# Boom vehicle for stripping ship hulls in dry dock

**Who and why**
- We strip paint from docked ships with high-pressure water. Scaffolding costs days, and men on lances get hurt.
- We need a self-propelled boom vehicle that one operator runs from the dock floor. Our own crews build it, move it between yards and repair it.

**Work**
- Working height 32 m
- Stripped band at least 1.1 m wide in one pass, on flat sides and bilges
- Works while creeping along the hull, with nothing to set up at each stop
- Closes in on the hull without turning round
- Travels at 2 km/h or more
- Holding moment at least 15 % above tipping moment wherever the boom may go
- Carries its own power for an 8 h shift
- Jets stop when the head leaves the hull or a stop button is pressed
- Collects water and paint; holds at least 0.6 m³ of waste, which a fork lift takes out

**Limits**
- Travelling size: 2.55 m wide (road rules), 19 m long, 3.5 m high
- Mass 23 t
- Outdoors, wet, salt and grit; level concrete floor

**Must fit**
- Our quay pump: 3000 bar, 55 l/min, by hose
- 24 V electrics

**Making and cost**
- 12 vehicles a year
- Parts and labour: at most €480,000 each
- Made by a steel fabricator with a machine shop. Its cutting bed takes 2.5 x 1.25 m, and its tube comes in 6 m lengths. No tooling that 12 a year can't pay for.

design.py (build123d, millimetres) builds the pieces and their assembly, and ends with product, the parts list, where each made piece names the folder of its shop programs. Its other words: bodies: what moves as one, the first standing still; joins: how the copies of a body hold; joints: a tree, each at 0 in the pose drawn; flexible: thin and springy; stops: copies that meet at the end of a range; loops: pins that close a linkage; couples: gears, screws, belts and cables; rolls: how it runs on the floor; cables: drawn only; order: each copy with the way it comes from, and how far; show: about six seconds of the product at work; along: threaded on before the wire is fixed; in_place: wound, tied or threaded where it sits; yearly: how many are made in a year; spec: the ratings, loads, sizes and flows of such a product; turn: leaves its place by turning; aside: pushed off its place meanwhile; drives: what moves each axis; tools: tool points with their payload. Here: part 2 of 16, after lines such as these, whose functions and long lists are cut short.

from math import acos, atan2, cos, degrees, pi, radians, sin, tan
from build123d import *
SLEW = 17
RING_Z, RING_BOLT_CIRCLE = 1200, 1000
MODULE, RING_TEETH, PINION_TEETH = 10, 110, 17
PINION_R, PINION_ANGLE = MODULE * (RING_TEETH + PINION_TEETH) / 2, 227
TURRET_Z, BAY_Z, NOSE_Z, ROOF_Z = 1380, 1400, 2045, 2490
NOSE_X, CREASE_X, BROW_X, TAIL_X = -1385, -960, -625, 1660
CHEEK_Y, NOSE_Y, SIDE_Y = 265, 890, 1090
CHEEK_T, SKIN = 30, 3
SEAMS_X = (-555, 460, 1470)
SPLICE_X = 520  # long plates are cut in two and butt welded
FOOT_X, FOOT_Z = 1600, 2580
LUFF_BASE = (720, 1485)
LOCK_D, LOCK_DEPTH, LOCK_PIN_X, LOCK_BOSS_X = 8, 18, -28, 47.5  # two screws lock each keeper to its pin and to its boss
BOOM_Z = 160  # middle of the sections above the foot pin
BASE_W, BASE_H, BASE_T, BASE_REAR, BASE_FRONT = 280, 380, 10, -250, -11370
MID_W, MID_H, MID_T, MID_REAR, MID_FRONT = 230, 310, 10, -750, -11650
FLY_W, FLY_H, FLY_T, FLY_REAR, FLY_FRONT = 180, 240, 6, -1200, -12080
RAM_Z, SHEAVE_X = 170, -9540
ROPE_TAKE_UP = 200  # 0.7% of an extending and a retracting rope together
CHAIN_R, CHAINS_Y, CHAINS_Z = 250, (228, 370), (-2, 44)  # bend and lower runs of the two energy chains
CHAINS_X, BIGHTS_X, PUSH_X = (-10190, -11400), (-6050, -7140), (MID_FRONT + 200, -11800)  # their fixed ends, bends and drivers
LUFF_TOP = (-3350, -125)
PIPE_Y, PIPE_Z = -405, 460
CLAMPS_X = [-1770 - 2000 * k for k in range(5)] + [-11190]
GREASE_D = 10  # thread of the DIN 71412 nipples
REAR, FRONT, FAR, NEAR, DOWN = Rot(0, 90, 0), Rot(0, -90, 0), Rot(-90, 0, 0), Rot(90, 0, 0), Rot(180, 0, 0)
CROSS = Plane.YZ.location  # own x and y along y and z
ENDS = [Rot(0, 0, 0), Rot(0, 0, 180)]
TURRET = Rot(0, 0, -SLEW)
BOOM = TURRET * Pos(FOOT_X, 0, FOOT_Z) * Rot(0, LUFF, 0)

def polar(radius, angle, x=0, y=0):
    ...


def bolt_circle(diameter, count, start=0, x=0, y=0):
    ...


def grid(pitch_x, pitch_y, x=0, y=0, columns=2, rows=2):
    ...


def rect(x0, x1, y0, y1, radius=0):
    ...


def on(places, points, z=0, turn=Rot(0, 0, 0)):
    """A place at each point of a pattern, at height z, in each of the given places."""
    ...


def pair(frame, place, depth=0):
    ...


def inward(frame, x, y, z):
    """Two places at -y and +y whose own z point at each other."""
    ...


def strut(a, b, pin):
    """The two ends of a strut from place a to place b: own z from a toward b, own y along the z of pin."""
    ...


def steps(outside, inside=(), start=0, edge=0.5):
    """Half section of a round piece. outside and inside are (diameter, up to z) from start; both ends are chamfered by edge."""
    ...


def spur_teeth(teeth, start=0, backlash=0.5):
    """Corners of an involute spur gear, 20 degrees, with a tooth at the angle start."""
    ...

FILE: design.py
SLEWING_RING_OUTER_RACE_D, SLEWING_RING_OUTER_RACE_L, SLEWING_RING_OUTER_RACE_PLACES = 950, 30, [Pos(0, 0, 40)]
SLEWING_RING_OUTER_BOLT_D, SLEWING_RING_OUTER_BOLT_L, SLEWING_RING_OUTER_BOLT_PLACES = 22, 105, bolt_circle(RING_BOLT_CIRCLE, 36)
SLEWING_RING_OUTER_AT = [Pos(0, 0, RING_Z) * Rot(0, 0, PINION_ANGLE - SLEW)]
TURRET_BOLTS = [(x, y) for x, y in bolt_circle(820, 36) if not CHEEK_Y - 50 < abs(y) < CHEEK_Y + 20]  # none under the cheeks
SLEWING_RING_INNER_PROFILE = steps([(919.8, 40.1), (949.8, 69.9), (919.8, 130)], [(740, 130)], start=15, edge=0)
SLEWING_RING_INNER_BOLT_D, SLEWING_RING_INNER_BOLT_DEPTH = 20, 45
SLEWING_RING_INNER_BOLT_HOLES = on([Pos()], TURRET_BOLTS, 130)
SLEWING_RING_INNER_AT = [TURRET * Pos(0, 0, RING_Z)]

# ---- Turret frame
PINION_XY = polar(PINION_R, PINION_ANGLE)
HOUSING_POSTS = [(x, SKIN + 25 - SIDE_Y) for x in SEAMS_X]
NOSE_POST = (NOSE_X + SKIN + 25, 30 - NOSE_Y)
VALVES_XY, OIL_XY, BATTERY_XY, CONTROL_XY = (-1020, -620), (60, -850), (950, -900), (950, -480)
COOLER_XY, ENGINE_XY, FUEL_XY = (-1260, 560), (-620, 690), (1000, 675)
TURRET_BASE_T = 50
TURRET_BASE_OUTLINE = [(-1000, -400), (-700, -620), (700, -620), (1480, -480), (1480, 480), (700, 620), (-700, 620), (-1000, 400)]
TURRET_BASE_WAY_D, TURRET_BASE_WAY_HOLES = 360, [(0, 0)]
TURRET_BASE_DRIVE_D, TURRET_BASE_DRIVE_HOLES = 212.3, [PINION_XY]
TURRET_BASE_RING_D, TURRET_BASE_RING_HOLES = 22, TURRET_BOLTS
KEY_ANGLES = (-122, -65, -20, 20, 65, 122, 180)  # under 60 degrees apart: slewing brings every screw of the outer ring under one
TURRET_BASE_KEY_D, TURRET_BASE_KEY_HOLES = 40, [polar(RING_BOLT_CIRCLE / 2, angle) for angle in KEY_ANGLES]  # pass the key and the screw
TURRET_BASE_DRIVE_BOLT_D, TURRET_BASE_DRIVE_BOLT_HOLES = 16, bolt_circle(245, 8, PINION_ANGLE, *PINION_XY)
TURRET_BASE_AT = [TURRET * Pos(0, 0, TURRET_Z - TURRET_BASE_T)]
PILOT_RING_PROFILE = steps([(212, TURRET_BASE_T)], [(200.05, TURRET_BASE_T)], edge=1)
PILOT_RING_AT = on(TURRET_BASE_AT, TURRET_BASE_DRIVE_HOLES)
LUFF_LUG_T = 50
LUFF_LUG_OUTLINE = [(-86, TURRET_Z - LUFF_BASE[1]), (220, TURRET_Z - LUFF_BASE[1]), (40, 74, 68), (-59, 74, 72)]
LUFF_LUG_BOSS_D, LUFF_LUG_BOSS_HOLES = 110.2, [(0, 0)]
LUFF_LUG_AT = pair(TURRET, Pos(LUFF_BASE[0], -41, LUFF_BASE[1]) * NEAR, LUFF_LUG_T)
LUG_BOSS_PROFILE = steps([(110, LUFF_LUG_T)], [(80, LUFF_LUG_T)], edge=1)
LUG_BOSS_LOCK_HOLES = [Pos(LOCK_BOSS_X, 0) * DOWN]
REAR_CHEEK_T = CHEEK_T
REAR_CHEEK_OUTLINE = [(SPLICE_X, TURRET_Z), (TAIL_X, TURRET_Z), (TAIL_X, 2440), (FOOT_X + 115, 2500, 60), (FOOT_X + 115, FOOT_Z + 115, 110),
    (1110, 2670, 40), (900, 2480), (SPLICE_X, 2440)]
REAR_CHEEK_BOSS_D, REAR_CHEEK_BOSS_HOLES = 140.2, [(FOOT_X, FOOT_Z)]
REAR_CHEEK_ACCESS_D, REAR_CHEEK_ACCESS_HOLES = 130, [LUFF_BASE]
REAR_CHEEK_EARTH_D, REAR_CHEEK_EARTH_HOLES = 10, [(580, 1450)]
REAR_CHEEK_AT = pair(TURRET, Pos(0, CHEEK_T - CHEEK_Y) * NEAR, CHEEK_T)
FRONT_CHEEK_T = CHEEK_T
FRONT_CHEEK_OUTLINE = [(NOSE_X + 5, TURRET_Z), (SPLICE_X, TURRET_Z), (SPLICE_X, 2440), (-1000, 2210), (NOSE_X + 5, 2030)]
FRONT_CHEEK_HOSE_WAY = rect(-300, 100, 1440, 1580, 60)
FRONT_CHEEK_AT = pair(TURRET, Pos(0, CHEEK_T - CHEEK_Y) * NEAR, CHEEK_T)
FRONT_TIE_T = 20
FRONT_TIE_OUTLINE = rect(CHEEK_T - CHEEK_Y, CHEEK_Y - CHEEK_T, 0, 310)
FRONT_TIE_AT = [TURRET * Pos(NOSE_X + 15, 0, TURRET_Z) * CROSS]
TIE_RIB_W, TIE_RIB_H, TIE_RIB_L = 10, 30, 2 * (CHEEK_Y - CHEEK_T) - 20
TIE_RIB_AT = on(FRONT_TIE_AT, [(-TIE_RIB_L / 2, 180)], -TIE_RIB_W / 2, REAR)
REAR_TIE_T = 30
REAR_TIE_OUTLINE = rect(CHEEK_T - CHEEK_Y, CHEEK_Y - CHEEK_T, 0, 1000)
REAR_TIE_AT = [TURRET * Pos(1430, 0, TURRET_Z) * CROSS]
FOOT_BOSS_PROFILE = steps([(140, 54)], [(80, 54)], edge=1)
FOOT_BOSS_LOCK_HOLES = [Pos(LOCK_BOSS_X, 0) * DOWN]
FOOT_BOSS_AT = inward(BOOM, 0, CHEEK_Y - 1, 0)
FRONT_BAY = [(NOSE_X + 4, CHEEK_Y), (-600, CHEEK_Y), (-600, 610, 30), (-270, 610, 30), (-200, 490, 30), (380, 490, 30), (380, CHEEK_Y),
    (SPLICE_X, CHEEK_Y), (SPLICE_X, SIDE_Y - 5), (CREASE_X + 1, SIDE_Y - 5), (NOSE_X + 4, NOSE_Y - 4)]
VALVE_BAY_FLOOR_T = BAY_Z - TURRET_Z
VALVE_BAY_FLOOR_OUTLINE = [(x, -y, *r) for x, y, *r in FRONT_BAY]
VALVE_BAY_FLOOR_POST_D, VALVE_BAY_FLOOR_POST_HOLES = 13.5, [NOSE_POST, *HOUSING_POSTS[:2]]
VALVE_BAY_FLOOR_MOUNT_D, VALVE_BAY_FLOOR_MOUNT_HOLES = 12, grid(120, 420, *VALVES_XY) + grid(760, 240, *OIL_XY)
VALVE_BAY_FLOOR_NODE_D, VALVE_BAY_FLOOR_NODE_HOLES = 6, grid(120, 300, -760, -800)
VALVE_BAY_FLOOR_AT = [TURRET * Pos(0, 0, TURRET_Z)]
ENGINE_BAY_FLOOR_T = BAY_Z - TURRET_Z
ENGINE_BAY_FLOOR_OUTLINE = FRONT_BAY
ENGINE_BAY_FLOOR_POST_D, ENGINE_BAY_FLOOR_POST_HOLES = 13.5, [(x, -y) for x, y in [NOSE_POST, *HOUSING_POSTS[:2]]]
ENGINE_BAY_FLOOR_MOUNT_D, ENGINE_BAY_FLOOR_MOUNT_HOLES = 12, grid(140, 400, *COOLER_XY) + grid(860, 380, *ENGINE_XY)
ENGINE_BAY_FLOOR_AT = [TURRET * Pos(0, 0, TURRET_Z)]
CONTROL_BAY_FLOOR_T = BAY_Z - TURRET_Z
CONTROL_BAY_FLOOR_OUTLINE = rect(SPLICE_X, TAIL_X - 6, 5 - SIDE_Y, -CHEEK_Y)
CONTROL_BAY_FLOOR_POST_D, CONTROL_BAY_FLOOR_POST_HOLES = 13.5, HOUSING_POSTS[2:]
CONTROL_BAY_FLOOR_MOUNT_D, CONTROL_BAY_FLOOR_MOUNT_HOLES = 12, grid(640, 200, *CONTROL_XY) + grid(360, 210, *BATTERY_XY)
CONTROL_BAY_FLOOR_AT = [TURRET * Pos(0, 0, TURRET_Z)]
FUEL_BAY_FLOOR_T = BAY_Z - TURRET_Z
FUEL_BAY_FLOOR_OUTLINE = rect(SPLICE_X, TAIL_X - 6, CHEEK_Y, SIDE_Y - 5)
FUEL_BAY_FLOOR_POST_D, FUEL_BAY_FLOOR_POST_HOLES = 13.5, [(x, -y) for x, y in HOUSING_POSTS[2:]]
FUEL_BAY_FLOOR_MOUNT_D, FUEL_BAY_FLOOR_MOUNT_HOLES = 12, grid(240, 760, *FUEL_XY)
FUEL_BAY_FLOOR_AT = [TURRET * Pos(0, 0, TURRET_Z)]
COUNTERWEIGHT_W, COUNTERWEIGHT_H = 300, 700
COUNTERWEIGHT_L = 1000
COUNTERWEIGHT_AT = [TURRET * Pos(1480, y, BAY_Z) for y in (-660, 660)]

# ---- Slew drive and power pack
SLEW_DRIVE_CASE_PROFILE = steps([(200, 0), (280, 25), (205, 260), (170, 340), (130, 480)], [(80.1, 60), (120.1, 100.1), (0, 480)], start=-65,
    edge=2)
SLEW_DRIVE_CASE_BOLT_D, SLEW_DRIVE_CASE_BOLT_L, SLEW_DRIVE_CASE_BOLT_PLACES = 17.5, 25, bolt_circle(245, 8)
SLEW_DRIVE_CASE_AT = [TURRET * Pos(*PINION_XY, TURRET_Z) * Rot(0, 0, PINION_ANGLE)]
SLEW_PINION_PROFILE = steps([(80, 60.1), (120, 100)], start=-90)
SLEW_PINION_TEETH = spur_teeth(PINION_TEETH, 180)
SLEW_PINION_TEETH_FROM, SLEW_PINION_TEETH_TO = -177, -83
DIESEL_ENGINE_RAIL, DIESEL_ENGINE_RAIL_PLACES = (900, 60, 10), grid(0, 380, columns=1)
DIESEL_ENGINE_MOUNT_D, DIESEL_ENGINE_MOUNT_L, DIESEL_ENGINE_MOUNT_PLACES = 56, 60, on([Pos()], grid(520, 380), 10)
DIESEL_ENGINE_BEARER, DIESEL_ENGINE_BEARER_PLACES = (70, 440, 30), on([Pos()], grid(520, 0, rows=1), 70)
DIESEL_ENGINE_SUMP, DIESEL_ENGINE_SUMP_PLACES = (560, 240, 130), [(-30, 0, 30)]
DIESEL_ENGINE_BLOCK, DIESEL_ENGINE_BLOCK_PLACES = (640, 330, 380), [(-30, 0, 160)]
DIESEL_ENGINE_HEAD, DIESEL_ENGINE_HEAD_PLACES = (620, 240, 130), [(-30, 0, 540)]
DIESEL_ENGINE_ROCKER_COVER, DIESEL_ENGINE_ROCKER_COVER_PLACES = (580, 170, 70), [(-30, 0, 670)]
DIESEL_ENGINE_FLYWHEEL_HOUSING_D, DIESEL_ENGINE_FLYWHEEL_HOUSING_L, DIESEL_ENGINE_FLYWHEEL_HOUSING_PLACES = 450, 130, [Pos(290, 0,
    290) * REAR]
DIESEL_ENGINE_FAN_HUB_D, DIESEL_ENGINE_FAN_HUB_L, DIESEL_ENGINE_FAN_HUB_PLACES = 90, 90, [Pos(-350, -60, 340) * FRONT]
DIESEL_ENGINE_FAN_D, DIESEL_ENGINE_FAN_L, DIESEL_ENGINE_FAN_PLACES = 440, 50, [Pos(-440, -60, 340) * FRONT]
DIESEL_ENGINE_ALTERNATOR_D, DIESEL_ENGINE_ALTERNATOR_L, DIESEL_ENGINE_ALTERNATOR_PLACES = 140, 180, [Pos(-340, 215, 440) * REAR]
DIESEL_ENGINE_STARTER_D, DIESEL_ENGINE_STARTER_L, DIESEL_ENGINE_STARTER_PLACES = 110, 230, [Pos(60, 200, 230) * REAR]
DIESEL_ENGINE_AIR_FILTER_D, DIESEL_ENGINE_AIR_FILTER_L, DIESEL_ENGINE_AIR_FILTER_PLACES = 170, 380, [Pos(-150, -190, 620) * REAR]
DIESEL_ENGINE_SILENCER_D, DIESEL_ENGINE_SILENCER_L, DIESEL_ENGINE_SILENCER_PLACES = 170, 560, [Pos(-100, 190, 620) * REAR]
DIESEL_ENGINE_TAIL_PIPE_D, DIESEL_ENGINE_TAIL_PIPE_L, DIESEL_ENGINE_TAIL_PIPE_PLACES = 70, 500, [Pos(400, 220, 620)]
DIESEL_ENGINE_PILOT_D, DIESEL_ENGINE_PILOT_L, DIESEL_ENGINE_PILOT_PLACES = 127, 14, [Pos(406, 0, 290) * REAR]
DIESEL_ENGINE_PUMP_D, DIESEL_ENGINE_PUMP_DEPTH = 12, 30
DIESEL_ENGINE_PUMP_HOLES = on([Pos(420, 0, 290) * REAR], grid(114.5, 114.5))
DIESEL_ENGINE_BOLT_D, DIESEL_ENGINE_BOLT_L, DIESEL_ENGINE_BOLT_PLACES = 13.5, 10, grid(860, 380)
DIESEL_ENGINE_AT = [TURRET * Pos(*ENGINE_XY, BAY_Z)]
HYDRAULIC_PUMP_PROFILE = steps([(126.9, 0), (120, 80), (170, 260)], start=-12, edge=2)
HYDRAULIC_PUMP_FLANGE, HYDRAULIC_PUMP_FLANGE_PLACES = (146, 146, 20), [(0, 0, 0)]
HYDRAULIC_PUMP_BOLT_D, HYDRAULIC_PUMP_BOLT_L, HYDRAULIC_PUMP_BOLT_PLACES = 13.5, 20, grid(114.5, 114.5)
HYDRAULIC_PUMP_AT = [DIESEL_ENGINE_AT[0] * Pos(420, 0, 290) * REAR]
COOLER_FOOT, COOLER_FOOT_PLACES = (180, 440, 10), [(0, 0, 0)]
COOLER_BOLT_D, COOLER_BOLT_L, COOLER_BOLT_PLACES = 13.5, 10, grid(140, 400)
COOLER_CORE, COOLER_CORE_PLACES = (90, 520, 590), [(0, 0, 10)]
COOLER_AT = [TURRET * Pos(*COOLER_XY, BAY_Z)]
TANK_L, TANK_W, TANK_H = 700, 360, 940  # 230 litres
TANKS = [TURRET * Pos(*OIL_XY, BAY_Z), TURRET * Pos(*FUEL_XY, BAY_Z) * Rot(0, 0, 90)]  # oil, fuel
TANK_FLOOR_T = 8
TANK_FLOOR_OUTLINE = [(-400, -140), (-360, -TANK_W / 2 - 5), (360, -TANK_W / 2 - 5), (400, -140), (400, 140), (360, TANK_W / 2 + 5),
    (-360, TANK_W / 2 + 5), (-400, 140)]
TANK_FLOOR_BOLT_D, TANK_FLOOR_BOLT_HOLES = 13.5, grid(760, 240)
TANK_WALL_T, TANK_WALL_BEND_R = 3, 4
TANK_WALL_PATH = [(3 - TANK_L / 2, -TANK_W / 2), (TANK_L / 2, -TANK_W / 2), (TANK_L / 2, TANK_W / 2)]
TANK_WALL_FROM, TANK_WALL_TO = 0, TANK_H
TANK_WALL_AT = [tank * end * Pos(0, 0, TANK_FLOOR_T) for tank in TANKS for end in ENDS]
TANK_TOP_T = 10
TANK_TOP_OUTLINE = rect(-TANK_L / 2, TANK_L / 2, -TANK_W / 2, TANK_W / 2, 5)
TANK_TOP_HEAD_D, TANK_TOP_HEAD_HOLES = 102, [(0, 0)]
TANK_TOP_SCREW_D, TANK_TOP_SCREW_HOLES = 8, bolt_circle(135, 4, 45)
TANK_TOP_AT = [tank * Pos(0, 0, TANK_FLOOR_T + TANK_H) for tank in TANKS]
TANK_HEAD_PROFILE = steps([(40, -250), (100, 0), (160, 10), (105, 132)], start=-900, edge=2)
TANK_HEAD_SCREW_D, TANK_HEAD_SCREW_L, TANK_HEAD_SCREW_PLACES = 9, 10, [*TANK_TOP_SCREW_HOLES]
TANK_HEAD_AT = on(TANK_TOP_AT, [(0, 0)], TANK_TOP_T)
BATTERY_FOOT, BATTERY_FOOT_PLACES = (340, 250, 10), [(0, 0, 0)]
BATTERY_BOLT_D, BATTERY_BOLT_L, BATTERY_BOLT_PLACES = 13.5, 10, grid(0, 210, columns=1)
BATTERY_CASE, BATTERY_CASE_PLACES = (330, 170, 200), [(0, 0, 10)]
BATTERY_POLE_D, BATTERY_POLE_L, BATTERY_POLE_PLACES = 18, 18, on([Pos()], grid(250, 0, rows=1), 210)
BATTERY_AT = on([TURRET], grid(360, 0, *BATTERY_XY, rows=1), BAY_Z)
CONTROL_CABINET_FOOT, CONTROL_CABINET_FOOT_PLACES = (680, 240, 10), [(0, 0, 0)]
CONTROL_CABINET_BOLT_D, CONTROL_CABINET_BOLT_L, CONTROL_CABINET_BOLT_PLACES = 13.5, 10, grid(640, 200)
CONTROL_CABINET_PLINTH, CONTROL_CABINET_PLINTH_PLACES = (500, 160, 250), [(0, 0, 10)]
CONTROL_CABINET_CASE, CONTROL_CABINET_CASE_PLACES = (590, 260, 780), [(0, 0, 260)]
CONTROL_CABINET_DOOR, CONTROL_CABINET_DOOR_PLACES = (560, 10, 750), [(0, -135, 275)]
CONTROL_CABINET_DISPLAY, CONTROL_CABINET_DISPLAY_PLACES = (220, 8, 140), [(-80, -144, 480)]
CONTROL_CABINET_KNOB_D, CONTROL_CABINET_KNOB_L, CONTROL_CABINET_KNOB_PLACES = 30, 20, [Pos(x, -140, 380) * NEAR
    for x in range(-200, 201, 80)]
CONTROL_CABINET_AT = [TURRET * Pos(*CONTROL_XY, BAY_Z)]

# ---- Luff cylinder, 180/150
LUFF_BARREL_END, LUFF_ROD_END = strut(TURRET * Pos(LUFF_BASE[0], 0, LUFF_BASE[1]), BOOM * Pos(LUFF_TOP[0], 0, LUFF_TOP[1]), TURRET * FAR)
LUFF_BORE, LUFF_MOUTH_BORE, LUFF_EYE_R = 180, 183, 74
LUFF_BARREL_OD, LUFF_BARREL_WALL = 220, (220 - LUFF_BORE) / 2
LUFF_BARREL_L = 1975
LUFF_BARREL_PORT_D, LUFF_BARREL_PORT_DEPTH = 12, 25
LUFF_BARREL_PORT_HOLES = [Pos(LUFF_BARREL_OD / 2, 0, 42) * REAR]
LUFF_BARREL_AT = [LUFF_BARREL_END * Pos(0, 0, LUFF_EYE_R + 15)]
GLAND_SCREWS = bolt_circle(202, 18, 10)
LUFF_MOUTH_L = 80
LUFF_MOUTH_PROFILE = [(108, 0), (110, 2), (110, LUFF_MOUTH_L - 1), (109, LUFF_MOUTH_L), (LUFF_MOUTH_BORE / 2 + 1.5, LUFF_MOUTH_L),
    (LUFF_MOUTH_BORE / 2, LUFF_MOUTH_L - 5), (LUFF_MOUTH_BORE / 2, 22), (LUFF_BORE / 2, 16), (LUFF_BORE / 2, 0.5), (LUFF_BORE / 2 + 0.5, 0)]
LUFF_MOUTH_GLAND_D, LUFF_MOUTH_GLAND_DEPTH = 10, 25
LUFF_MOUTH_GLAND_HOLES = on([Pos()], GLAND_SCREWS, LUFF_MOUTH_L)
LUFF_MOUTH_PORT_D, LUFF_MOUTH_PORT_DEPTH = 12, 25
LUFF_MOUTH_PORT_HOLES = [Pos(LUFF_BARREL_OD / 2, 0, 35) * REAR]
LUFF_MOUTH_AT = [LUFF_BARREL_AT[0] * Pos(0, 0, LUFF_BARREL_L)]
LUFF_CAP_PROFILE = steps([(220, 15), (LUFF_BORE - 0.2, 45)], edge=2)
LUFF_CAP_AT = [LUFF_BARREL_END * Pos(0, 0, LUFF_EYE_R)]
LUFF_EYE_T = 80
LUFF_EYE_OUTLINE = [(-LUFF_EYE_R, -LUFF_EYE_R, 73), (LUFF_EYE_R, -LUFF_EYE_R, 73), (LUFF_EYE_R, 30), (55, LUFF_EYE_R), (-55, LUFF_EYE_R),
    (-LUFF_EYE_R, 30)]
LUFF_EYE_BUSH_D, LUFF_EYE_BUSH_HOLES = 90, [(0, 0)]
LUFF_EYE_GREASE_D, LUFF_EYE_GREASE_DEPTH = GREASE_D, 33
LUFF_EYE_GREASE_HOLES = [Pos(LUFF_EYE_R, 8, LUFF_EYE_T / 2) * REAR]
LUFF_EYE_AT = [LUFF_BARREL_END * Pos(0, LUFF_EYE_T / 2) * NEAR]
VALVE_PAD_W, VALVE_PAD_H = 70, 45
VALVE_PAD_L, VALVE_PAD_HOLLOW = 30, 6  # above and below the crown of the barrel
VALVE_PAD_PORT_D, VALVE_PAD_PORT_DEPTH = 12, VALVE_PAD_L + VALVE_PAD_HOLLOW
VALVE_PAD_PORT_HOLES = [Pos(0, 0, VALVE_PAD_L)]
VALVE_PAD_SCREW_D, VALVE_PAD_SCREW_DEPTH = 8, 18
VALVE_PAD_SCREW_HOLES = on([Pos()], grid(48, 0, rows=1), VALVE_PAD_L)
VALVE_PAD_AT = [port * Rot(0, 0, 90) for port in (LUFF_BARREL_AT[0] * LUFF_BARREL_PORT_HOLES[0], LUFF_MOUTH_AT[0] * LUFF_MOUTH_PORT_HOLES[0])]
LUFF_VALVE_BODY, LUFF_VALVE_BODY_PLACES = (VALVE_PAD_W, VALVE_PAD_H, 30), [(0, 0, 0)]
LUFF_VALVE_SCREW_D, LUFF_VALVE_SCREW_L, LUFF_VALVE_SCREW_PLACES = 9, 30, grid(48, 0, rows=1)
LUFF_VALVE_AT = on(VALVE_PAD_AT, [(0, 0)], VALVE_PAD_L)
LUFF_BUSH_PROFILE = steps([(90.1, LUFF_EYE_T / 2 - 3)], [(80.1, LUFF_EYE_T / 2 - 3)])  # grease enters between the two
LUFF_ROD_OD, LUFF_ROD_WALL = 150, 25
LUFF_ROD_L = 2090
LUFF_ROD_AT = [LUFF_ROD_END * Pos(0, 0, -LUFF_EYE_R - 20 - LUFF_ROD_L)]
ROD_PLUG_PROFILE = steps([(99.8, 0), (148, 20)], start=-20, edge=1)
ROD_PLUG_AT = [LUFF_ROD_END * Pos(0, 0, -LUFF_EYE_R - 20)]
ROD_SADDLE_T = 100
ROD_SADDLE_OUTLINE = rect(-54, 54, -LUFF_EYE_R, -45)
ROD_SADDLE_TUBE_D, ROD_SADDLE_TUBE_HOLES = 130, [(0, 0)]
ROD_SADDLE_AT = [LUFF_ROD_END * Pos(0, ROD_SADDLE_T / 2) * NEAR]
ROD_CROSS_TUBE_PROFILE = steps([(130, 260)], [(95, 85), (90, 175), (95, 260)], edge=1)
ROD_CROSS_TUBE_GREASE_D, ROD_CROSS_TUBE_GREASE_DEPTH = GREASE_D, 22
ROD_CROSS_TUBE_GREASE_HOLES = [Pos(-65, 0, 130) * FRONT]
ROD_CROSS_TUBE_AT = [LUFF_ROD_END * Pos(0, -130) * FAR]
FOOT_BUSH_PROFILE = steps([(130, 0), (95.1, 80)], [(80.1, 80)], start=-9.5, edge=1)
FOOT_BUSH_AT = inward(LUFF_ROD_END, 0, 130, 0)
ROD_FOOT_L = 60
ROD_FOOT_PROFILE = [(73.5, 0), (LUFF_ROD_OD / 2, 5), (LUFF_ROD_OD / 2, ROD_FOOT_L), (49.9, ROD_FOOT_L), (49.9, ROD_FOOT_L + 19),
    (48.9, ROD_FOOT_L + 20), (0, ROD_FOOT_L + 20), (0, 0)]
ROD_FOOT_PISTON_D, ROD_FOOT_PISTON_DEPTH = 12, 28
ROD_FOOT_PISTON_HOLES = on([Pos()], bolt_circle(125, 6), 0, DOWN)
ROD_FOOT_AT = [LUFF_ROD_AT[0] * Pos(0, 0, -ROD_FOOT_L)]
LUFF_GLAND_PROFILE = steps([(176, -37), (LUFF_MOUTH_BORE - 0.08, -33), (LUFF_MOUTH_BORE - 8, -26), (LUFF_MOUTH_BORE - 0.08, 0), (220, 30)],
    [(150.15, -20), (165, -8), (150.15, 22), (162, 30)], start=-55, edge=1)
LUFF_GLAND_SCREW_D, LUFF_GLAND_SCREW_DEPTH = 11, 30
LUFF_GLAND_SCREW_HOLES = on([Pos()], GLAND_SCREWS, 30)
LUFF_GLAND_AT = [LUFF_MOUTH_AT[0] * Pos(0, 0, LUFF_MOUTH_L)]
ROD_SEAL_PROFILE = steps([(167, 11)], [(150, 11)], edge=0)
ROD_SEAL_AT = on(LUFF_GLAND_AT, [(0, 0)], -19.5)
ROD_WIPER_PROFILE = steps([(162, 8)], [(150, 8)], edge=0)
ROD_WIPER_AT = on(LUFF_GLAND_AT, [(0, 0)], 22)
GLAND_O_RING_BORE, GLAND_O_RING_CORD = 174, 5
GLAND_O_RING_AT = on(LUFF_GLAND_AT, [(0, 0)], -29.5)
LUFF_PISTON_PROFILE = steps([(179, 6), (177, 21), (179, 28), (164, 42), (179, 49), (177, 64), (179, 68), (170, 80)],
    [(150, 16), (0, 60), (150.1, 66), (155.4, 71), (150.1, 80)], edge=1)
LUFF_PISTON_SCREW_D, LUFF_PISTON_SCREW_DEPTH = 13.5, 44
LUFF_PISTON_SCREW_HOLES = on([Pos()], bolt_circle(125, 6), 60)
LUFF_PISTON_AT = [ROD_FOOT_AT[0] * Pos(0, 0, -60)]
PISTON_SEAL_PROFILE = steps([(LUFF_BORE, 12)], [(161.6, 12)], edge=0)
PISTON_SEAL_AT = on(LUFF_PISTON_AT, [(0, 0)], 29)
GUIDE_RING_PROFILE = steps([(LUFF_BORE - 0.1, 15)], [(177, 15)], edge=0)
GUIDE_RING_GAP, GUIDE_RING_GAP_PLACES = (20, 3, 15), [(88, 0, 0)]
GUIDE_RING_AT = [LUFF_PISTON_AT[0] * place for place in (Pos(0, 0, 64) * DOWN, Pos(0, 0, 6))]
PISTON_O_RING_BORE, PISTON_O_RING_CORD = 150, 3.5
PISTON_O_RING_AT = on(LUFF_PISTON_AT, [(0, 0)], 68.5)
LUFF_BASE_PIN_OD = 79.92
LUFF_BASE_PIN_L = 2 * (41 + LUFF_LUG_T)
LUFF_BASE_PIN_KEEPER_D, LUFF_BASE_PIN_KEEPER_DEPTH = 16, 30
LUFF_BASE_PIN_KEEPER_HOLES = [Pos(0, 0, LUFF_BASE_PIN_L), DOWN]
LUFF_BASE_PIN_LOCK_HOLES = on(LUFF_BASE_PIN_KEEPER_HOLES, [(LOCK_PIN_X, 0)])
LUFF_BASE_PIN_AT = [TURRET * Pos(LUFF_BASE[0], 0, LUFF_BASE[1]) * FAR * Pos(0, 0, -LUFF_BASE_PIN_L / 2)]
PIN_KEEPER_T = 10
PIN_KEEPER_D = 110
PIN_KEEPER_BORE = 17.5
PIN_KEEPER_LOCK_D, PIN_KEEPER_LOCK_HOLES = 8.5, [(LOCK_PIN_X, 0), (LOCK_BOSS_X, 0)]
LUFF_BASE_PIN_ENDS = [LUFF_BASE_PIN_AT[0] * place for place in LUFF_BASE_PIN_KEEPER_HOLES]

# ---- Wear pads
PAD_SCREWS = grid(60, 0, rows=1)  # the pads are shimmed to 0.5 of play
PAD_IN = 85  # from the end of a section to the middle of its pads


def pad_seats(width, height, spread, z):
    """Places of six pads round a boom section, facing out: two on top, two below, one on each side."""
    upper = [Pos(x, height / 2, z) * FAR * Rot(0, 0, 90) for x in (-spread, spread)]
    return [end * seat for end in ENDS for seat in upper] + [end * Pos(width / 2, 0, z) * REAR for end in ENDS]


WEAR_PAD_W, WEAR_PAD_H = 160, 36
WEAR_PAD_L = 22.5
WEAR_PAD_SCREW_D, WEAR_PAD_SCREW_DEPTH = 8, WEAR_PAD_L
WEAR_PAD_SCREW_HOLES = on([Pos()], PAD_SCREWS, WEAR_PAD_L)
WEAR_PAD_SHIM_T = 2
WEAR_PAD_SHIM_OUTLINE = rect(-80, 80, -18, 18)
WEAR_PAD_SHIM_SCREW_D, WEAR_PAD_SHIM_SCREW_HOLES = 9, PAD_SCREWS
SIDE_PAD_W, SIDE_PAD_H = 160, 100
SIDE_PAD_L = 12.5
SIDE_PAD_SCREW_D, SIDE_PAD_SCREW_DEPTH = 8, SIDE_PAD_L
SIDE_PAD_SCREW_HOLES = on([Pos()], PAD_SCREWS, SIDE_PAD_L)
SIDE_PAD_SHIM_T = 2
SIDE_PAD_SHIM_OUTLINE = rect(-80, 80, -50, 50)
SIDE_PAD_SHIM_SCREW_D, SIDE_PAD_SHIM_SCREW_HOLES = 9, PAD_SCREWS

# ---- Base section
# The butt welds of all three sections are bevelled to a 60 degree V, welded right through on a copper backing that is drawn out, ground
# flush and tested by ultrasound (fatigue class 71), so that the pads run over them. Those of the suction pipes are orbital, and polished flush.
BASE_REAR_TUBE_W, BASE_REAR_TUBE_H, BASE_REAR_TUBE_WALL = BASE_W, BASE_H, BASE_T  # two lengths, butt welded
BASE_REAR_TUBE_L = (BASE_REAR - BASE_FRONT) / 2
HAND_HOLES_X, REEL_X = (-360, -1135), -1450  # hand holes over the rear pads, return sheaves and rope ends
HAND_HOLE_COVER_T, HAND_HOLE_COVER_OUTLINE = 3, rect(-85, 85, -70, 70, 20)
HAND_HOLE_COVER_SCREW_D, HAND_HOLE_COVER_SCREW_HOLES = 6.6, grid(144, 0, rows=1)
HAND_HOLE_COVER_AT = [BOOM * Pos(x, 0, BOOM_Z + BASE_H / 2) for x in HAND_HOLES_X]
LENGTH_REEL_FOOT, LENGTH_REEL_FOOT_PLACES = (250, 80, 4), [(0, 0, 0)]
LENGTH_REEL_DRUM_D, LENGTH_REEL_DRUM_L, LENGTH_REEL_DRUM_PLACES = 200, 76, [Pos(0, 0, 4)]
LENGTH_REEL_SCREW_D, LENGTH_REEL_SCREW_L, LENGTH_REEL_SCREW_PLACES = 6.6, 4, grid(230, 60)
LENGTH_REEL_AT = [BOOM * Pos(REEL_X, 0, BOOM_Z + BASE_H / 2)]
BASE_TOP = [Pos(0, BASE_H / 2, BASE_REAR_TUBE_L + x - BASE_REAR) * FAR * Rot(0, 0, 90) for x in (*HAND_HOLES_X, REEL_X)]
BASE_REAR_TUBE_HAND_D, BASE_REAR_TUBE_HAND_DEPTH, BASE_REAR_TUBE_HAND_HOLES = 90, BASE_T, BASE_TOP[:2]
BASE_REAR_TUBE_SCREW_D, BASE_REAR_TUBE_SCREW_DEPTH = 6, BASE_T
BASE_REAR_TUBE_SCREW_HOLES = on(BASE_TOP[:2], HAND_HOLE_COVER_SCREW_HOLES) + on(BASE_TOP[2:], LENGTH_REEL_SCREW_PLACES)
BASE_REAR_TUBE_AT = [BOOM * Pos((BASE_REAR + BASE_FRONT) / 2, 0, BOOM_Z) * CROSS]
BASE_FRONT_TUBE_W, BASE_FRONT_TUBE_H, BASE_FRONT_TUBE_WALL = BASE_W, BASE_H, BASE_T  # two lengths, butt welded
BASE_FRONT_TUBE_L = (BASE_REAR - BASE_FRONT) / 2
BASE_FRONT_TUBE_PAD_D, BASE_FRONT_TUBE_PAD_DEPTH = 9, BASE_T
BASE_FRONT_TUBE_PAD_HOLES = on(pad_seats(BASE_W, BASE_H, 75, PAD_IN), PAD_SCREWS)
BASE_FRONT_TUBE_ANCHOR_D, BASE_FRONT_TUBE_ANCHOR_DEPTH = 13.5, BASE_T
BASE_FRONT_TUBE_ANCHOR_HOLES = [Pos(x, -BASE_H / 2, 45) * NEAR for x in (-16, 16)]
BASE_FRONT_TUBE_AT = [BOOM * Pos(BASE_FRONT, 0, BOOM_Z) * CROSS]
BASE_COLLAR_T = 20
BASE_COLLAR_OUTLINE = rect(-BASE_W / 2 - 30, BASE_W / 2 + 30, -BASE_H / 2 - 30, BASE_H / 2 + 30, 10)
BASE_COLLAR_OPENING = rect(-BASE_W / 2 - 1.5, BASE_W / 2 + 1.5, -BASE_H / 2, BASE_H / 2 + 3, 20)  # the tube lies on its sill
BASE_COLLAR_AT = [BOOM * Pos(BASE_FRONT + x, 0, BOOM_Z) * CROSS for x in (250, 0)]
BASE_COLLAR_SIDE_T = 8
BASE_COLLAR_SIDE_OUTLINE = rect(0, 230, -BASE_H / 2 - 15, BASE_H / 2)
BASE_COLLAR_SIDE_ACCESS_D, BASE_COLLAR_SIDE_ACCESS_HOLES = 110, [(65, 0)]
BASE_COLLAR_SIDE_AT = pair(BOOM, Pos(BASE_FRONT + 20, -BASE_W / 2 - 22, BOOM_Z) * NEAR, 8)
BOOM_END_PLATE_T = 25
BOOM_END_PLATE_OUTLINE = rect(2 - BASE_W / 2, BASE_W / 2 - 2, BOOM_Z + 2 - BASE_H / 2, BOOM_Z - 2 + BASE_H / 2, 20)
BOOM_END_PLATE_RAM_D, BOOM_END_PLATE_RAM_HOLES = 17.5, grid(80, 80, 0, RAM_Z)
BOOM_END_PLATE_ROPE_D, BOOM_END_PLATE_ROPE_HOLES = 17.5, grid(60, 0, 0, BOOM_Z + 95, rows=1)
BOOM_END_PLATE_PORT_D, BOOM_END_PLATE_PORT_HOLES = 70, [(0, RAM_Z)]
BOOM_END_PLATE_AT = [BOOM * Pos(BASE_REAR, 0, 0) * CROSS]

ROPE_ADJUSTER_M16_PROFILE = steps([(16, ROPE_TAKE_UP), (20, ROPE_TAKE_UP + 70)], start=-60)
ROPE_ADJUSTER_M16_STUD_THREAD = (16, ROPE_TAKE_UP, -60)
ROPE_ADJUSTER_M16_TAIL_FLATS, ROPE_ADJUSTER_M16_TAIL_FROM, ROPE_ADJUSTER_M16_TAIL_TO = 11, -70, -60
ROPE_ADJUSTER_M16_AT = on(BOOM_END_PLATE_AT, BOOM_END_PLATE_ROPE_HOLES, 0, DOWN)
FOOT_PLATE_T = 30
FOOT_PLATE_OUTLINE = [(-900, -10), (-300, -10), (-60, -115, 100), (115, -115, 100), (115, 90, 80), (-200, 385, 30), (-560, 385), (-900, 330)]
FOOT_PLATE_TUBE_D, FOOT_PLATE_TUBE_HOLES = 140.2, [(0, 0)]
FOOT_PLATE_AT = pair(BOOM, Pos(0, -BASE_W / 2) * NEAR, FOOT_PLATE_T)
FOOT_TUBE_PROFILE = steps([(140, 400)], [(95, 85), (90, 315), (95, 400)], edge=1)
FOOT_TUBE_GREASE_D, FOOT_TUBE_GREASE_DEPTH = GREASE_D, 27
FOOT_TUBE_GREASE_HOLES = [Pos(70, 0, 200) * REAR]
FOOT_TUBE_AT = [BOOM * Pos(0, -200) * FAR]
LUFF_PLATE_T = 20
LUFF_PLATE_OUTLINE = [(-800, 170), (-800, 110), (70, -165, 40), (130, -150, 20), (230, 100), (230, 170)]
LUFF_PLATE_BOSS_D, LUFF_PLATE_BOSS_HOLES = 130.2, [(0, 0)]
LUFF_PLATE_AT = pair(BOOM, Pos(LUFF_TOP[0], -BASE_W / 2, LUFF_TOP[1]) * NEAR, LUFF_PLATE_T)
LUFF_BOSS_PROFILE = steps([(130, 30)], [(80, 30)], edge=1)
LUFF_BOSS_LOCK_HOLES = [Pos(LOCK_BOSS_X, 0) * DOWN]
LUFF_BOSS_AT = inward(BOOM, LUFF_TOP[0], 170, LUFF_TOP[1])
LUFF_WEB_T = 12
LUFF_WEB_OUTLINE = rect(0, 600, -BASE_W / 2, BASE_W / 2)
LUFF_WEB_AT = [BOOM * Pos(LUFF_TOP[0] - 680, 0, LUFF_TOP[1] + 80) * Rot(0, 17.5, 0)]
REST_PLATE_T = 40
REST_PLATE_OUTLINE = rect(-310, 310, -120, 120, 10)
REST_PLATE_AT = [BOOM * Pos(-9710, 0, BOOM_Z - BASE_H / 2 - REST_PLATE_T)]
PIPE_ARM_W, PIPE_ARM_H, PIPE_ARM_WALL = 60, 40, 4
PIPE_ARM_L = 540
PIPE_ARM_AT = [BOOM * Pos(x, 50, BOOM_Z + BASE_H / 2 + PIPE_ARM_H / 2) * NEAR for x in CLAMPS_X]
PIPE_CLAMPS = [BOOM * Pos(x - 15, PIPE_Y, PIPE_Z) * CROSS for x in CLAMPS_X]
PIPE_SADDLE_T = 30
PIPE_SADDLE_OUTLINE = rect(-85, 85, -70, -1)
PIPE_SADDLE_PIPE_D, PIPE_SADDLE_PIPE_HOLES = 120, [(0, 0)]
PIPE_SADDLE_SCREW_D, PIPE_SADDLE_SCREW_DEPTH = 8, 20
PIPE_SADDLE_SCREW_HOLES = [Pos(x, -1, 15) * FAR for x in (-77, 77)]
TRAY_FRONT, TRAY_L, TRAY_Z = -10420, 2370, 160
TRAY_ARM_W, TRAY_ARM_H, TRAY_ARM_WALL = 80, 40, 6
TRAY_ARM_L = 110
TRAY_ARM_AT = [BOOM * Pos(TRAY_FRONT + TRAY_L * k + x, -BASE_W / 2, TRAY_Z - 20) * NEAR for k in range(4) for x in (200, 1600)]
HOSE_TRAY_T, HOSE_TRAY_BEND_R = 2, 3
HOSE_TRAY_PATH = [(-52, 70), (-52, 0), (52, 0), (52, 35)]
HOSE_TRAY_FROM, HOSE_TRAY_TO = 0, TRAY_L
HOSE_TRAY_AT = [BOOM * Pos(TRAY_FRONT + TRAY_L * k, -202, TRAY_Z) * CROSS for k in range(4)]
TROUGH_ARM_W, TROUGH_ARM_H, TROUGH_ARM_WALL = 80, 30, 3
TROUGH_ARM_L = 580
TROUGH_ARM_AT = [BOOM * Pos(x, 440, BOOM_Z - BASE_H / 2 - 15) * NEAR for x in (-10120, -8000, -6500, -5500)]
CHAIN_TROUGH_T, CHAIN_TROUGH_BEND_R = 3, 4
CHAIN_TROUGH_PATH = [(-135, 120), (-135, 0), (135, 0), (135, 120)]
CHAIN_TROUGH_FROM, CHAIN_TROUGH_TO = 0, 2400
CHAIN_TROUGH_AT = [BOOM * Pos(-10200 + CHAIN_TROUGH_TO * k, 305, BOOM_Z - BASE_H / 2) * CROSS for k in range(2)]
OUTER_PIPE_OD, OUTER_PIPE_WALL = 120, 2  # two lengths, butt welded
OUTER_PIPE_L = 5340
OUTER_PIPE_AT = [BOOM * Pos(-11270 + k * OUTER_PIPE_L, PIPE_Y, PIPE_Z) * CROSS for k in range(2)]
OUTER_PIPE_GLAND_PROFILE = steps([(138, 90)], [(112, 10), (126, 22), (112, 29), (114, 44), (112, 50), (120.2, 90)], edge=1)
OUTER_PIPE_GLAND_AT = [OUTER_PIPE_AT[0] * Pos(0, 0, -50)]
OUTER_GUIDE_RING_PROFILE = steps([(114, 15)], [(111, 15)], edge=0)
OUTER_GUIDE_RING_GAP, OUTER_GUIDE_RING_GAP_PLACES = (20, 3, 15), [(56, 0, 0)]
OUTER_GUIDE_RING_AT = on(OUTER_PIPE_GLAND_AT, [(0, 0)], 29)
OUTER_PIPE_SEAL_PROFILE = steps([(128.4, 11)], [(110, 11)], edge=0)
OUTER_PIPE_SEAL_AT = on(OUTER_PIPE_GLAND_AT, [(0, 0)], 10.5)
PIPE_CAP_T = 30
PIPE_CAP_OUTLINE = [(-85, 1), (85, 1), (85, 15), (69, 15), (69, 72, 52), (-69, 72, 52), (-69, 15), (-85, 15)]
PIPE_CAP_PIPE_D, PIPE_CAP_PIPE_HOLES = 120, [(0, 0)]
PIPE_CAP_SCREW_D, PIPE_CAP_SCREW_DEPTH = 9, 14
PIPE_CAP_SCREW_HOLES = [Pos(x, 15, 15) * FAR for x in (-77, 77)]

# ---- Middle section
MIDDLE_REAR_TUBE_W, MIDDLE_REAR_TUBE_H, MIDDLE_REAR_TUBE_WALL = MID_W, MID_H, MID_T  # two lengths, butt welded
MIDDLE_REAR_TUBE_L = (MID_REAR - MID_FRONT) / 2
MIDDLE_REAR_TUBE_PAD_D, MIDDLE_REAR_TUBE_PAD_DEPTH = 9, MID_T
MIDDLE_REAR_TUBE_PAD_HOLES = on(pad_seats(MID_W, MID_H, 75, MIDDLE_REAR_TUBE_L - PAD_IN), PAD_SCREWS)
MIDDLE_REAR_TUBE_RAM_D, MIDDLE_REAR_TUBE_RAM_DEPTH = 17.5, MID_T
MIDDLE_REAR_TUBE_RAM_HOLES = on([Pos(0, RAM_Z - BOOM_Z, MIDDLE_REAR_TUBE_L - 260) * way for way in (REAR, FRONT)], grid(60, 60), MID_W / 2)
MIDDLE_REAR_TUBE_HAND_D, MIDDLE_REAR_TUBE_HAND_DEPTH = BASE_REAR_TUBE_HAND_D, MID_T
MIDDLE_REAR_TUBE_HAND_HOLES = [Pos(0, MID_H / 2, MIDDLE_REAR_TUBE_L + HAND_HOLES_X[1] - MID_REAR) * FAR]
MIDDLE_REAR_TUBE_AT = [BOOM * Pos((MID_REAR + MID_FRONT) / 2, 0, BOOM_Z) * CROSS]
MIDDLE_FRONT_TUBE_W, MIDDLE_FRONT_TUBE_H, MIDDLE_FRONT_TUBE_WALL = MID_W, MID_H, MID_T  # two lengths, butt welded
MIDDLE_FRONT_TUBE_L = (MID_REAR - MID_FRONT) / 2
MIDDLE_FRONT_TUBE_PAD_D, MIDDLE_FRONT_TUBE_PAD_DEPTH = 9, MID_T
MIDDLE_FRONT_TUBE_PAD_HOLES = on(pad_seats(MID_W, MID_H, 58, PAD_IN), PAD_SCREWS)
MIDDLE_FRONT_TUBE_AT = [BOOM * Pos(MID_FRONT, 0, BOOM_Z) * CROSS]
MIDDLE_COLLAR_T = 20
MIDDLE_COLLAR_OUTLINE = rect(-MID_W / 2 - 25, MID_W / 2 + 25, -MID_H / 2 - 25, MID_H / 2 + 25, 10)
MIDDLE_COLLAR_OPENING = rect(-MID_W / 2 - 1.5, MID_W / 2 + 1.5, -MID_H / 2, MID_H / 2 + 3, 20)
MIDDLE_COLLAR_AT = [BOOM * Pos(MID_FRONT + x, 0, BOOM_Z) * CROSS for x in (240, 0)]
MIDDLE_COLLAR_SIDE_T = 8
MIDDLE_COLLAR_SIDE_OUTLINE = rect(0, 220, -MID_H / 2 - 15, MID_H / 2)
MIDDLE_COLLAR_SIDE_ACCESS_D, MIDDLE_COLLAR_SIDE_ACCESS_HOLES = 110, [(65, 0)]
MIDDLE_COLLAR_SIDE_AT = pair(BOOM, Pos(MID_FRONT + 20, -MID_W / 2 - 17, BOOM_Z) * NEAR, 8)
RETURN_X, RETURN_Z = MID_REAR + 70, 42  # axis of the retracting sheaves
SHEAVE_LUG_T = 60
SHEAVE_LUG_OUTLINE = [(-150, -27), (27, -27, 25), (27, 27, 25), (-150, 27)]
SHEAVE_LUG_PIN_D, SHEAVE_LUG_PIN_HOLES = 25, [(0, 0)]
SHEAVE_LUG_AT = [BOOM * Pos(RETURN_X, SHEAVE_LUG_T / 2, RETURN_Z) * NEAR]
CARRIER_ARM_W, CARRIER_ARM_H, CARRIER_ARM_WALL = 80, 120, 5
CARRIER_ARM_L = 170
CARRIER_ARM_AT = [BOOM * Pos(MID_FRONT + 200, MID_W / 2 + 25, 75) * FAR]
CHAIN_CARRIER_W, CHAIN_CARRIER_H, CHAIN_CARRIER_WALL = 120, 120, 4
CHAIN_CARRIER_L, CHAIN_CARRIER_Z = 4400, 15
CHAIN_CARRIER_AT = [BOOM * Pos(PUSH_X[0] - 40, CHAINS_Y[1], CHAIN_CARRIER_Z) * CROSS]
PUSH_TUBE_W, PUSH_TUBE_H, PUSH_TUBE_WALL, PUSH_TUBE_L = 100, 100, 3, 4600
PUSH_TUBE_AT = [BOOM * Pos(x - 40, y, z + 2 * CHAIN_R) * CROSS for x, y, z in zip(PUSH_X, CHAINS_Y, CHAINS_Z)]
PUSH_POST_W, PUSH_POST_H, PUSH_POST_WALL, PUSH_POST_L = 80, 80, 5, 313
PUSH_POST_AT = [*(tube * Pos(0, -PUSH_TUBE_H / 2, PUSH_POST_W / 2) * NEAR for tube in PUSH_TUBE_AT), BOOM * Pos(PUSH_X[1], FLY_W / 2 + 15, 141) * FAR]
PUSH_GUSSET_T, PUSH_GUSSET_L, PUSH_GUSSET_H = 4, 500, 200
PUSH_GUSSET_OUTLINE = [(10, 0), (10, -PUSH_GUSSET_H), (PUSH_POST_W, -PUSH_GUSSET_H), (PUSH_GUSSET_L, -12), (PUSH_GUSSET_L, 0)]
PUSH_GUSSET_AT = on(PUSH_TUBE_AT, grid(PUSH_POST_W + PUSH_GUSSET_T, 0, PUSH_GUSSET_T / 2, -PUSH_TUBE_H / 2, rows=1), 0, FRONT)
POST_SPLICE_T, POST_SPLICE_OUTLINE = 6, [(-75, -62), (38, -62), (38, -10), (24, 110), (-24, 110), (-75, -10)]
POST_SPLICE_AT = [tube * Pos(0, -PUSH_TUBE_H / 2 - PUSH_POST_L, z) for tube in PUSH_TUBE_AT for z in (-POST_SPLICE_T, PUSH_POST_W)]
POST_CAP_T, POST_CAP_OUTLINE = 6, rect(2 - PUSH_POST_W / 2, PUSH_POST_W / 2 - 2, 2 - PUSH_POST_H / 2, PUSH_POST_H / 2 - 2, 8)
POST_CAP_VENT_D, POST_CAP_VENT_HOLES = 8, [(0, 0)]
POST_CAP_AT = on(PUSH_POST_AT[2:], [(0, 0)], PUSH_POST_L)
CARRIER_BRIDGE_W, CARRIER_BRIDGE_H, CARRIER_BRIDGE_WALL = PUSH_POST_W, PUSH_POST_H, PUSH_POST_WALL
CARRIER_BRIDGE_L = CHAINS_Y[1] - CHAINS_Y[0] + (CHAIN_CARRIER_W - PUSH_POST_W) / 2
CARRIER_BRIDGE_AT = on(CHAIN_CARRIER_AT, [(CHAIN_CARRIER_W / 2, CHAIN_CARRIER_H + CARRIER_BRIDGE_H / 2)], CARRIER_BRIDGE_W / 2, FRONT)
CARRIER_GUSSET_T, CARRIER_GUSSET_L, CARRIER_GUSSET_H = 5, 450, CHAIN_CARRIER_H + CARRIER_BRIDGE_H + 8
CARRIER_GUSSET_OUTLINE = [(-8, 10), (CARRIER_GUSSET_L, 10), (CARRIER_GUSSET_L, 70), (CARRIER_BRIDGE_W + 8, CARRIER_GUSSET_H), (-8, CARRIER_GUSSET_H)]
CARRIER_GUSSET_AT = on(CHAIN_CARRIER_AT, [(CHAIN_CARRIER_W / 2 + CARRIER_GUSSET_T, 0)], 0, FRONT)
ARM_GUSSET_T, ARM_GUSSET_OUTLINE = 8, [(0, 0), (0, 150), (-15, 150), (-140, 15), (-140, 0)]
ARM_GUSSET_AT = [BOOM * Pos(PUSH_X[0] - CARRIER_ARM_W / 2, MID_W / 2 + 25, 60)]
CARRIER_SKID_T, CARRIER_SKID_L, CARRIER_SKID_SOLE, CARRIER_SKID_NOSE = 20, 320, 130, 6
CARRIER_SKID_H = CHAIN_CARRIER_Z - (BOOM_Z - BASE_H / 2 + CHAIN_TROUGH_T) - 0.5  # down to the floor of the trough
CARRIER_SKID_HALF = [(CARRIER_SKID_SOLE / 2, -CARRIER_SKID_H, 60), (CARRIER_SKID_L / 2, -CARRIER_SKID_NOSE), (CARRIER_SKID_L / 2, 0)]
CARRIER_SKID_OUTLINE = CARRIER_SKID_HALF + [(-x, y, *r) for x, y, *r in CARRIER_SKID_HALF[::-1]]
SLEEVE_D, SLEEVE_BORE, SLEEVE_HOLE = 8, 6.2, 8.2  # steel sleeves take the preload of the screws off the acetal
CARRIER_SKID_SCREW_D, CARRIER_SKID_SCREW_DEPTH, CARRIER_SKID_GRIP = SLEEVE_HOLE, CARRIER_SKID_H, 26
CARRIER_SKID_SCREW_HOLES = on([Pos()], grid(90, 0, 0, -CARRIER_SKID_H, rows=1), CARRIER_SKID_T / 2, NEAR)
CARRIER_SKID_HEAD_D, CARRIER_SKID_HEAD_DEPTH, CARRIER_SKID_HEAD_HOLES = 11, CARRIER_SKID_H - CARRIER_SKID_GRIP, CARRIER_SKID_SCREW_HOLES
CARRIER_SKID_SEATS = on([Pos()], grid(80, 0, CARRIER_SKID_T / 2, rows=1), CHAIN_CARRIER_L - CARRIER_SKID_L / 2, FRONT)
CARRIER_SKID_AT = [CHAIN_CARRIER_AT[0] * seat for seat in CARRIER_SKID_SEATS]
CHAIN_CARRIER_SKID_D, CHAIN_CARRIER_SKID_DEPTH = 6, CHAIN_CARRIER_WALL
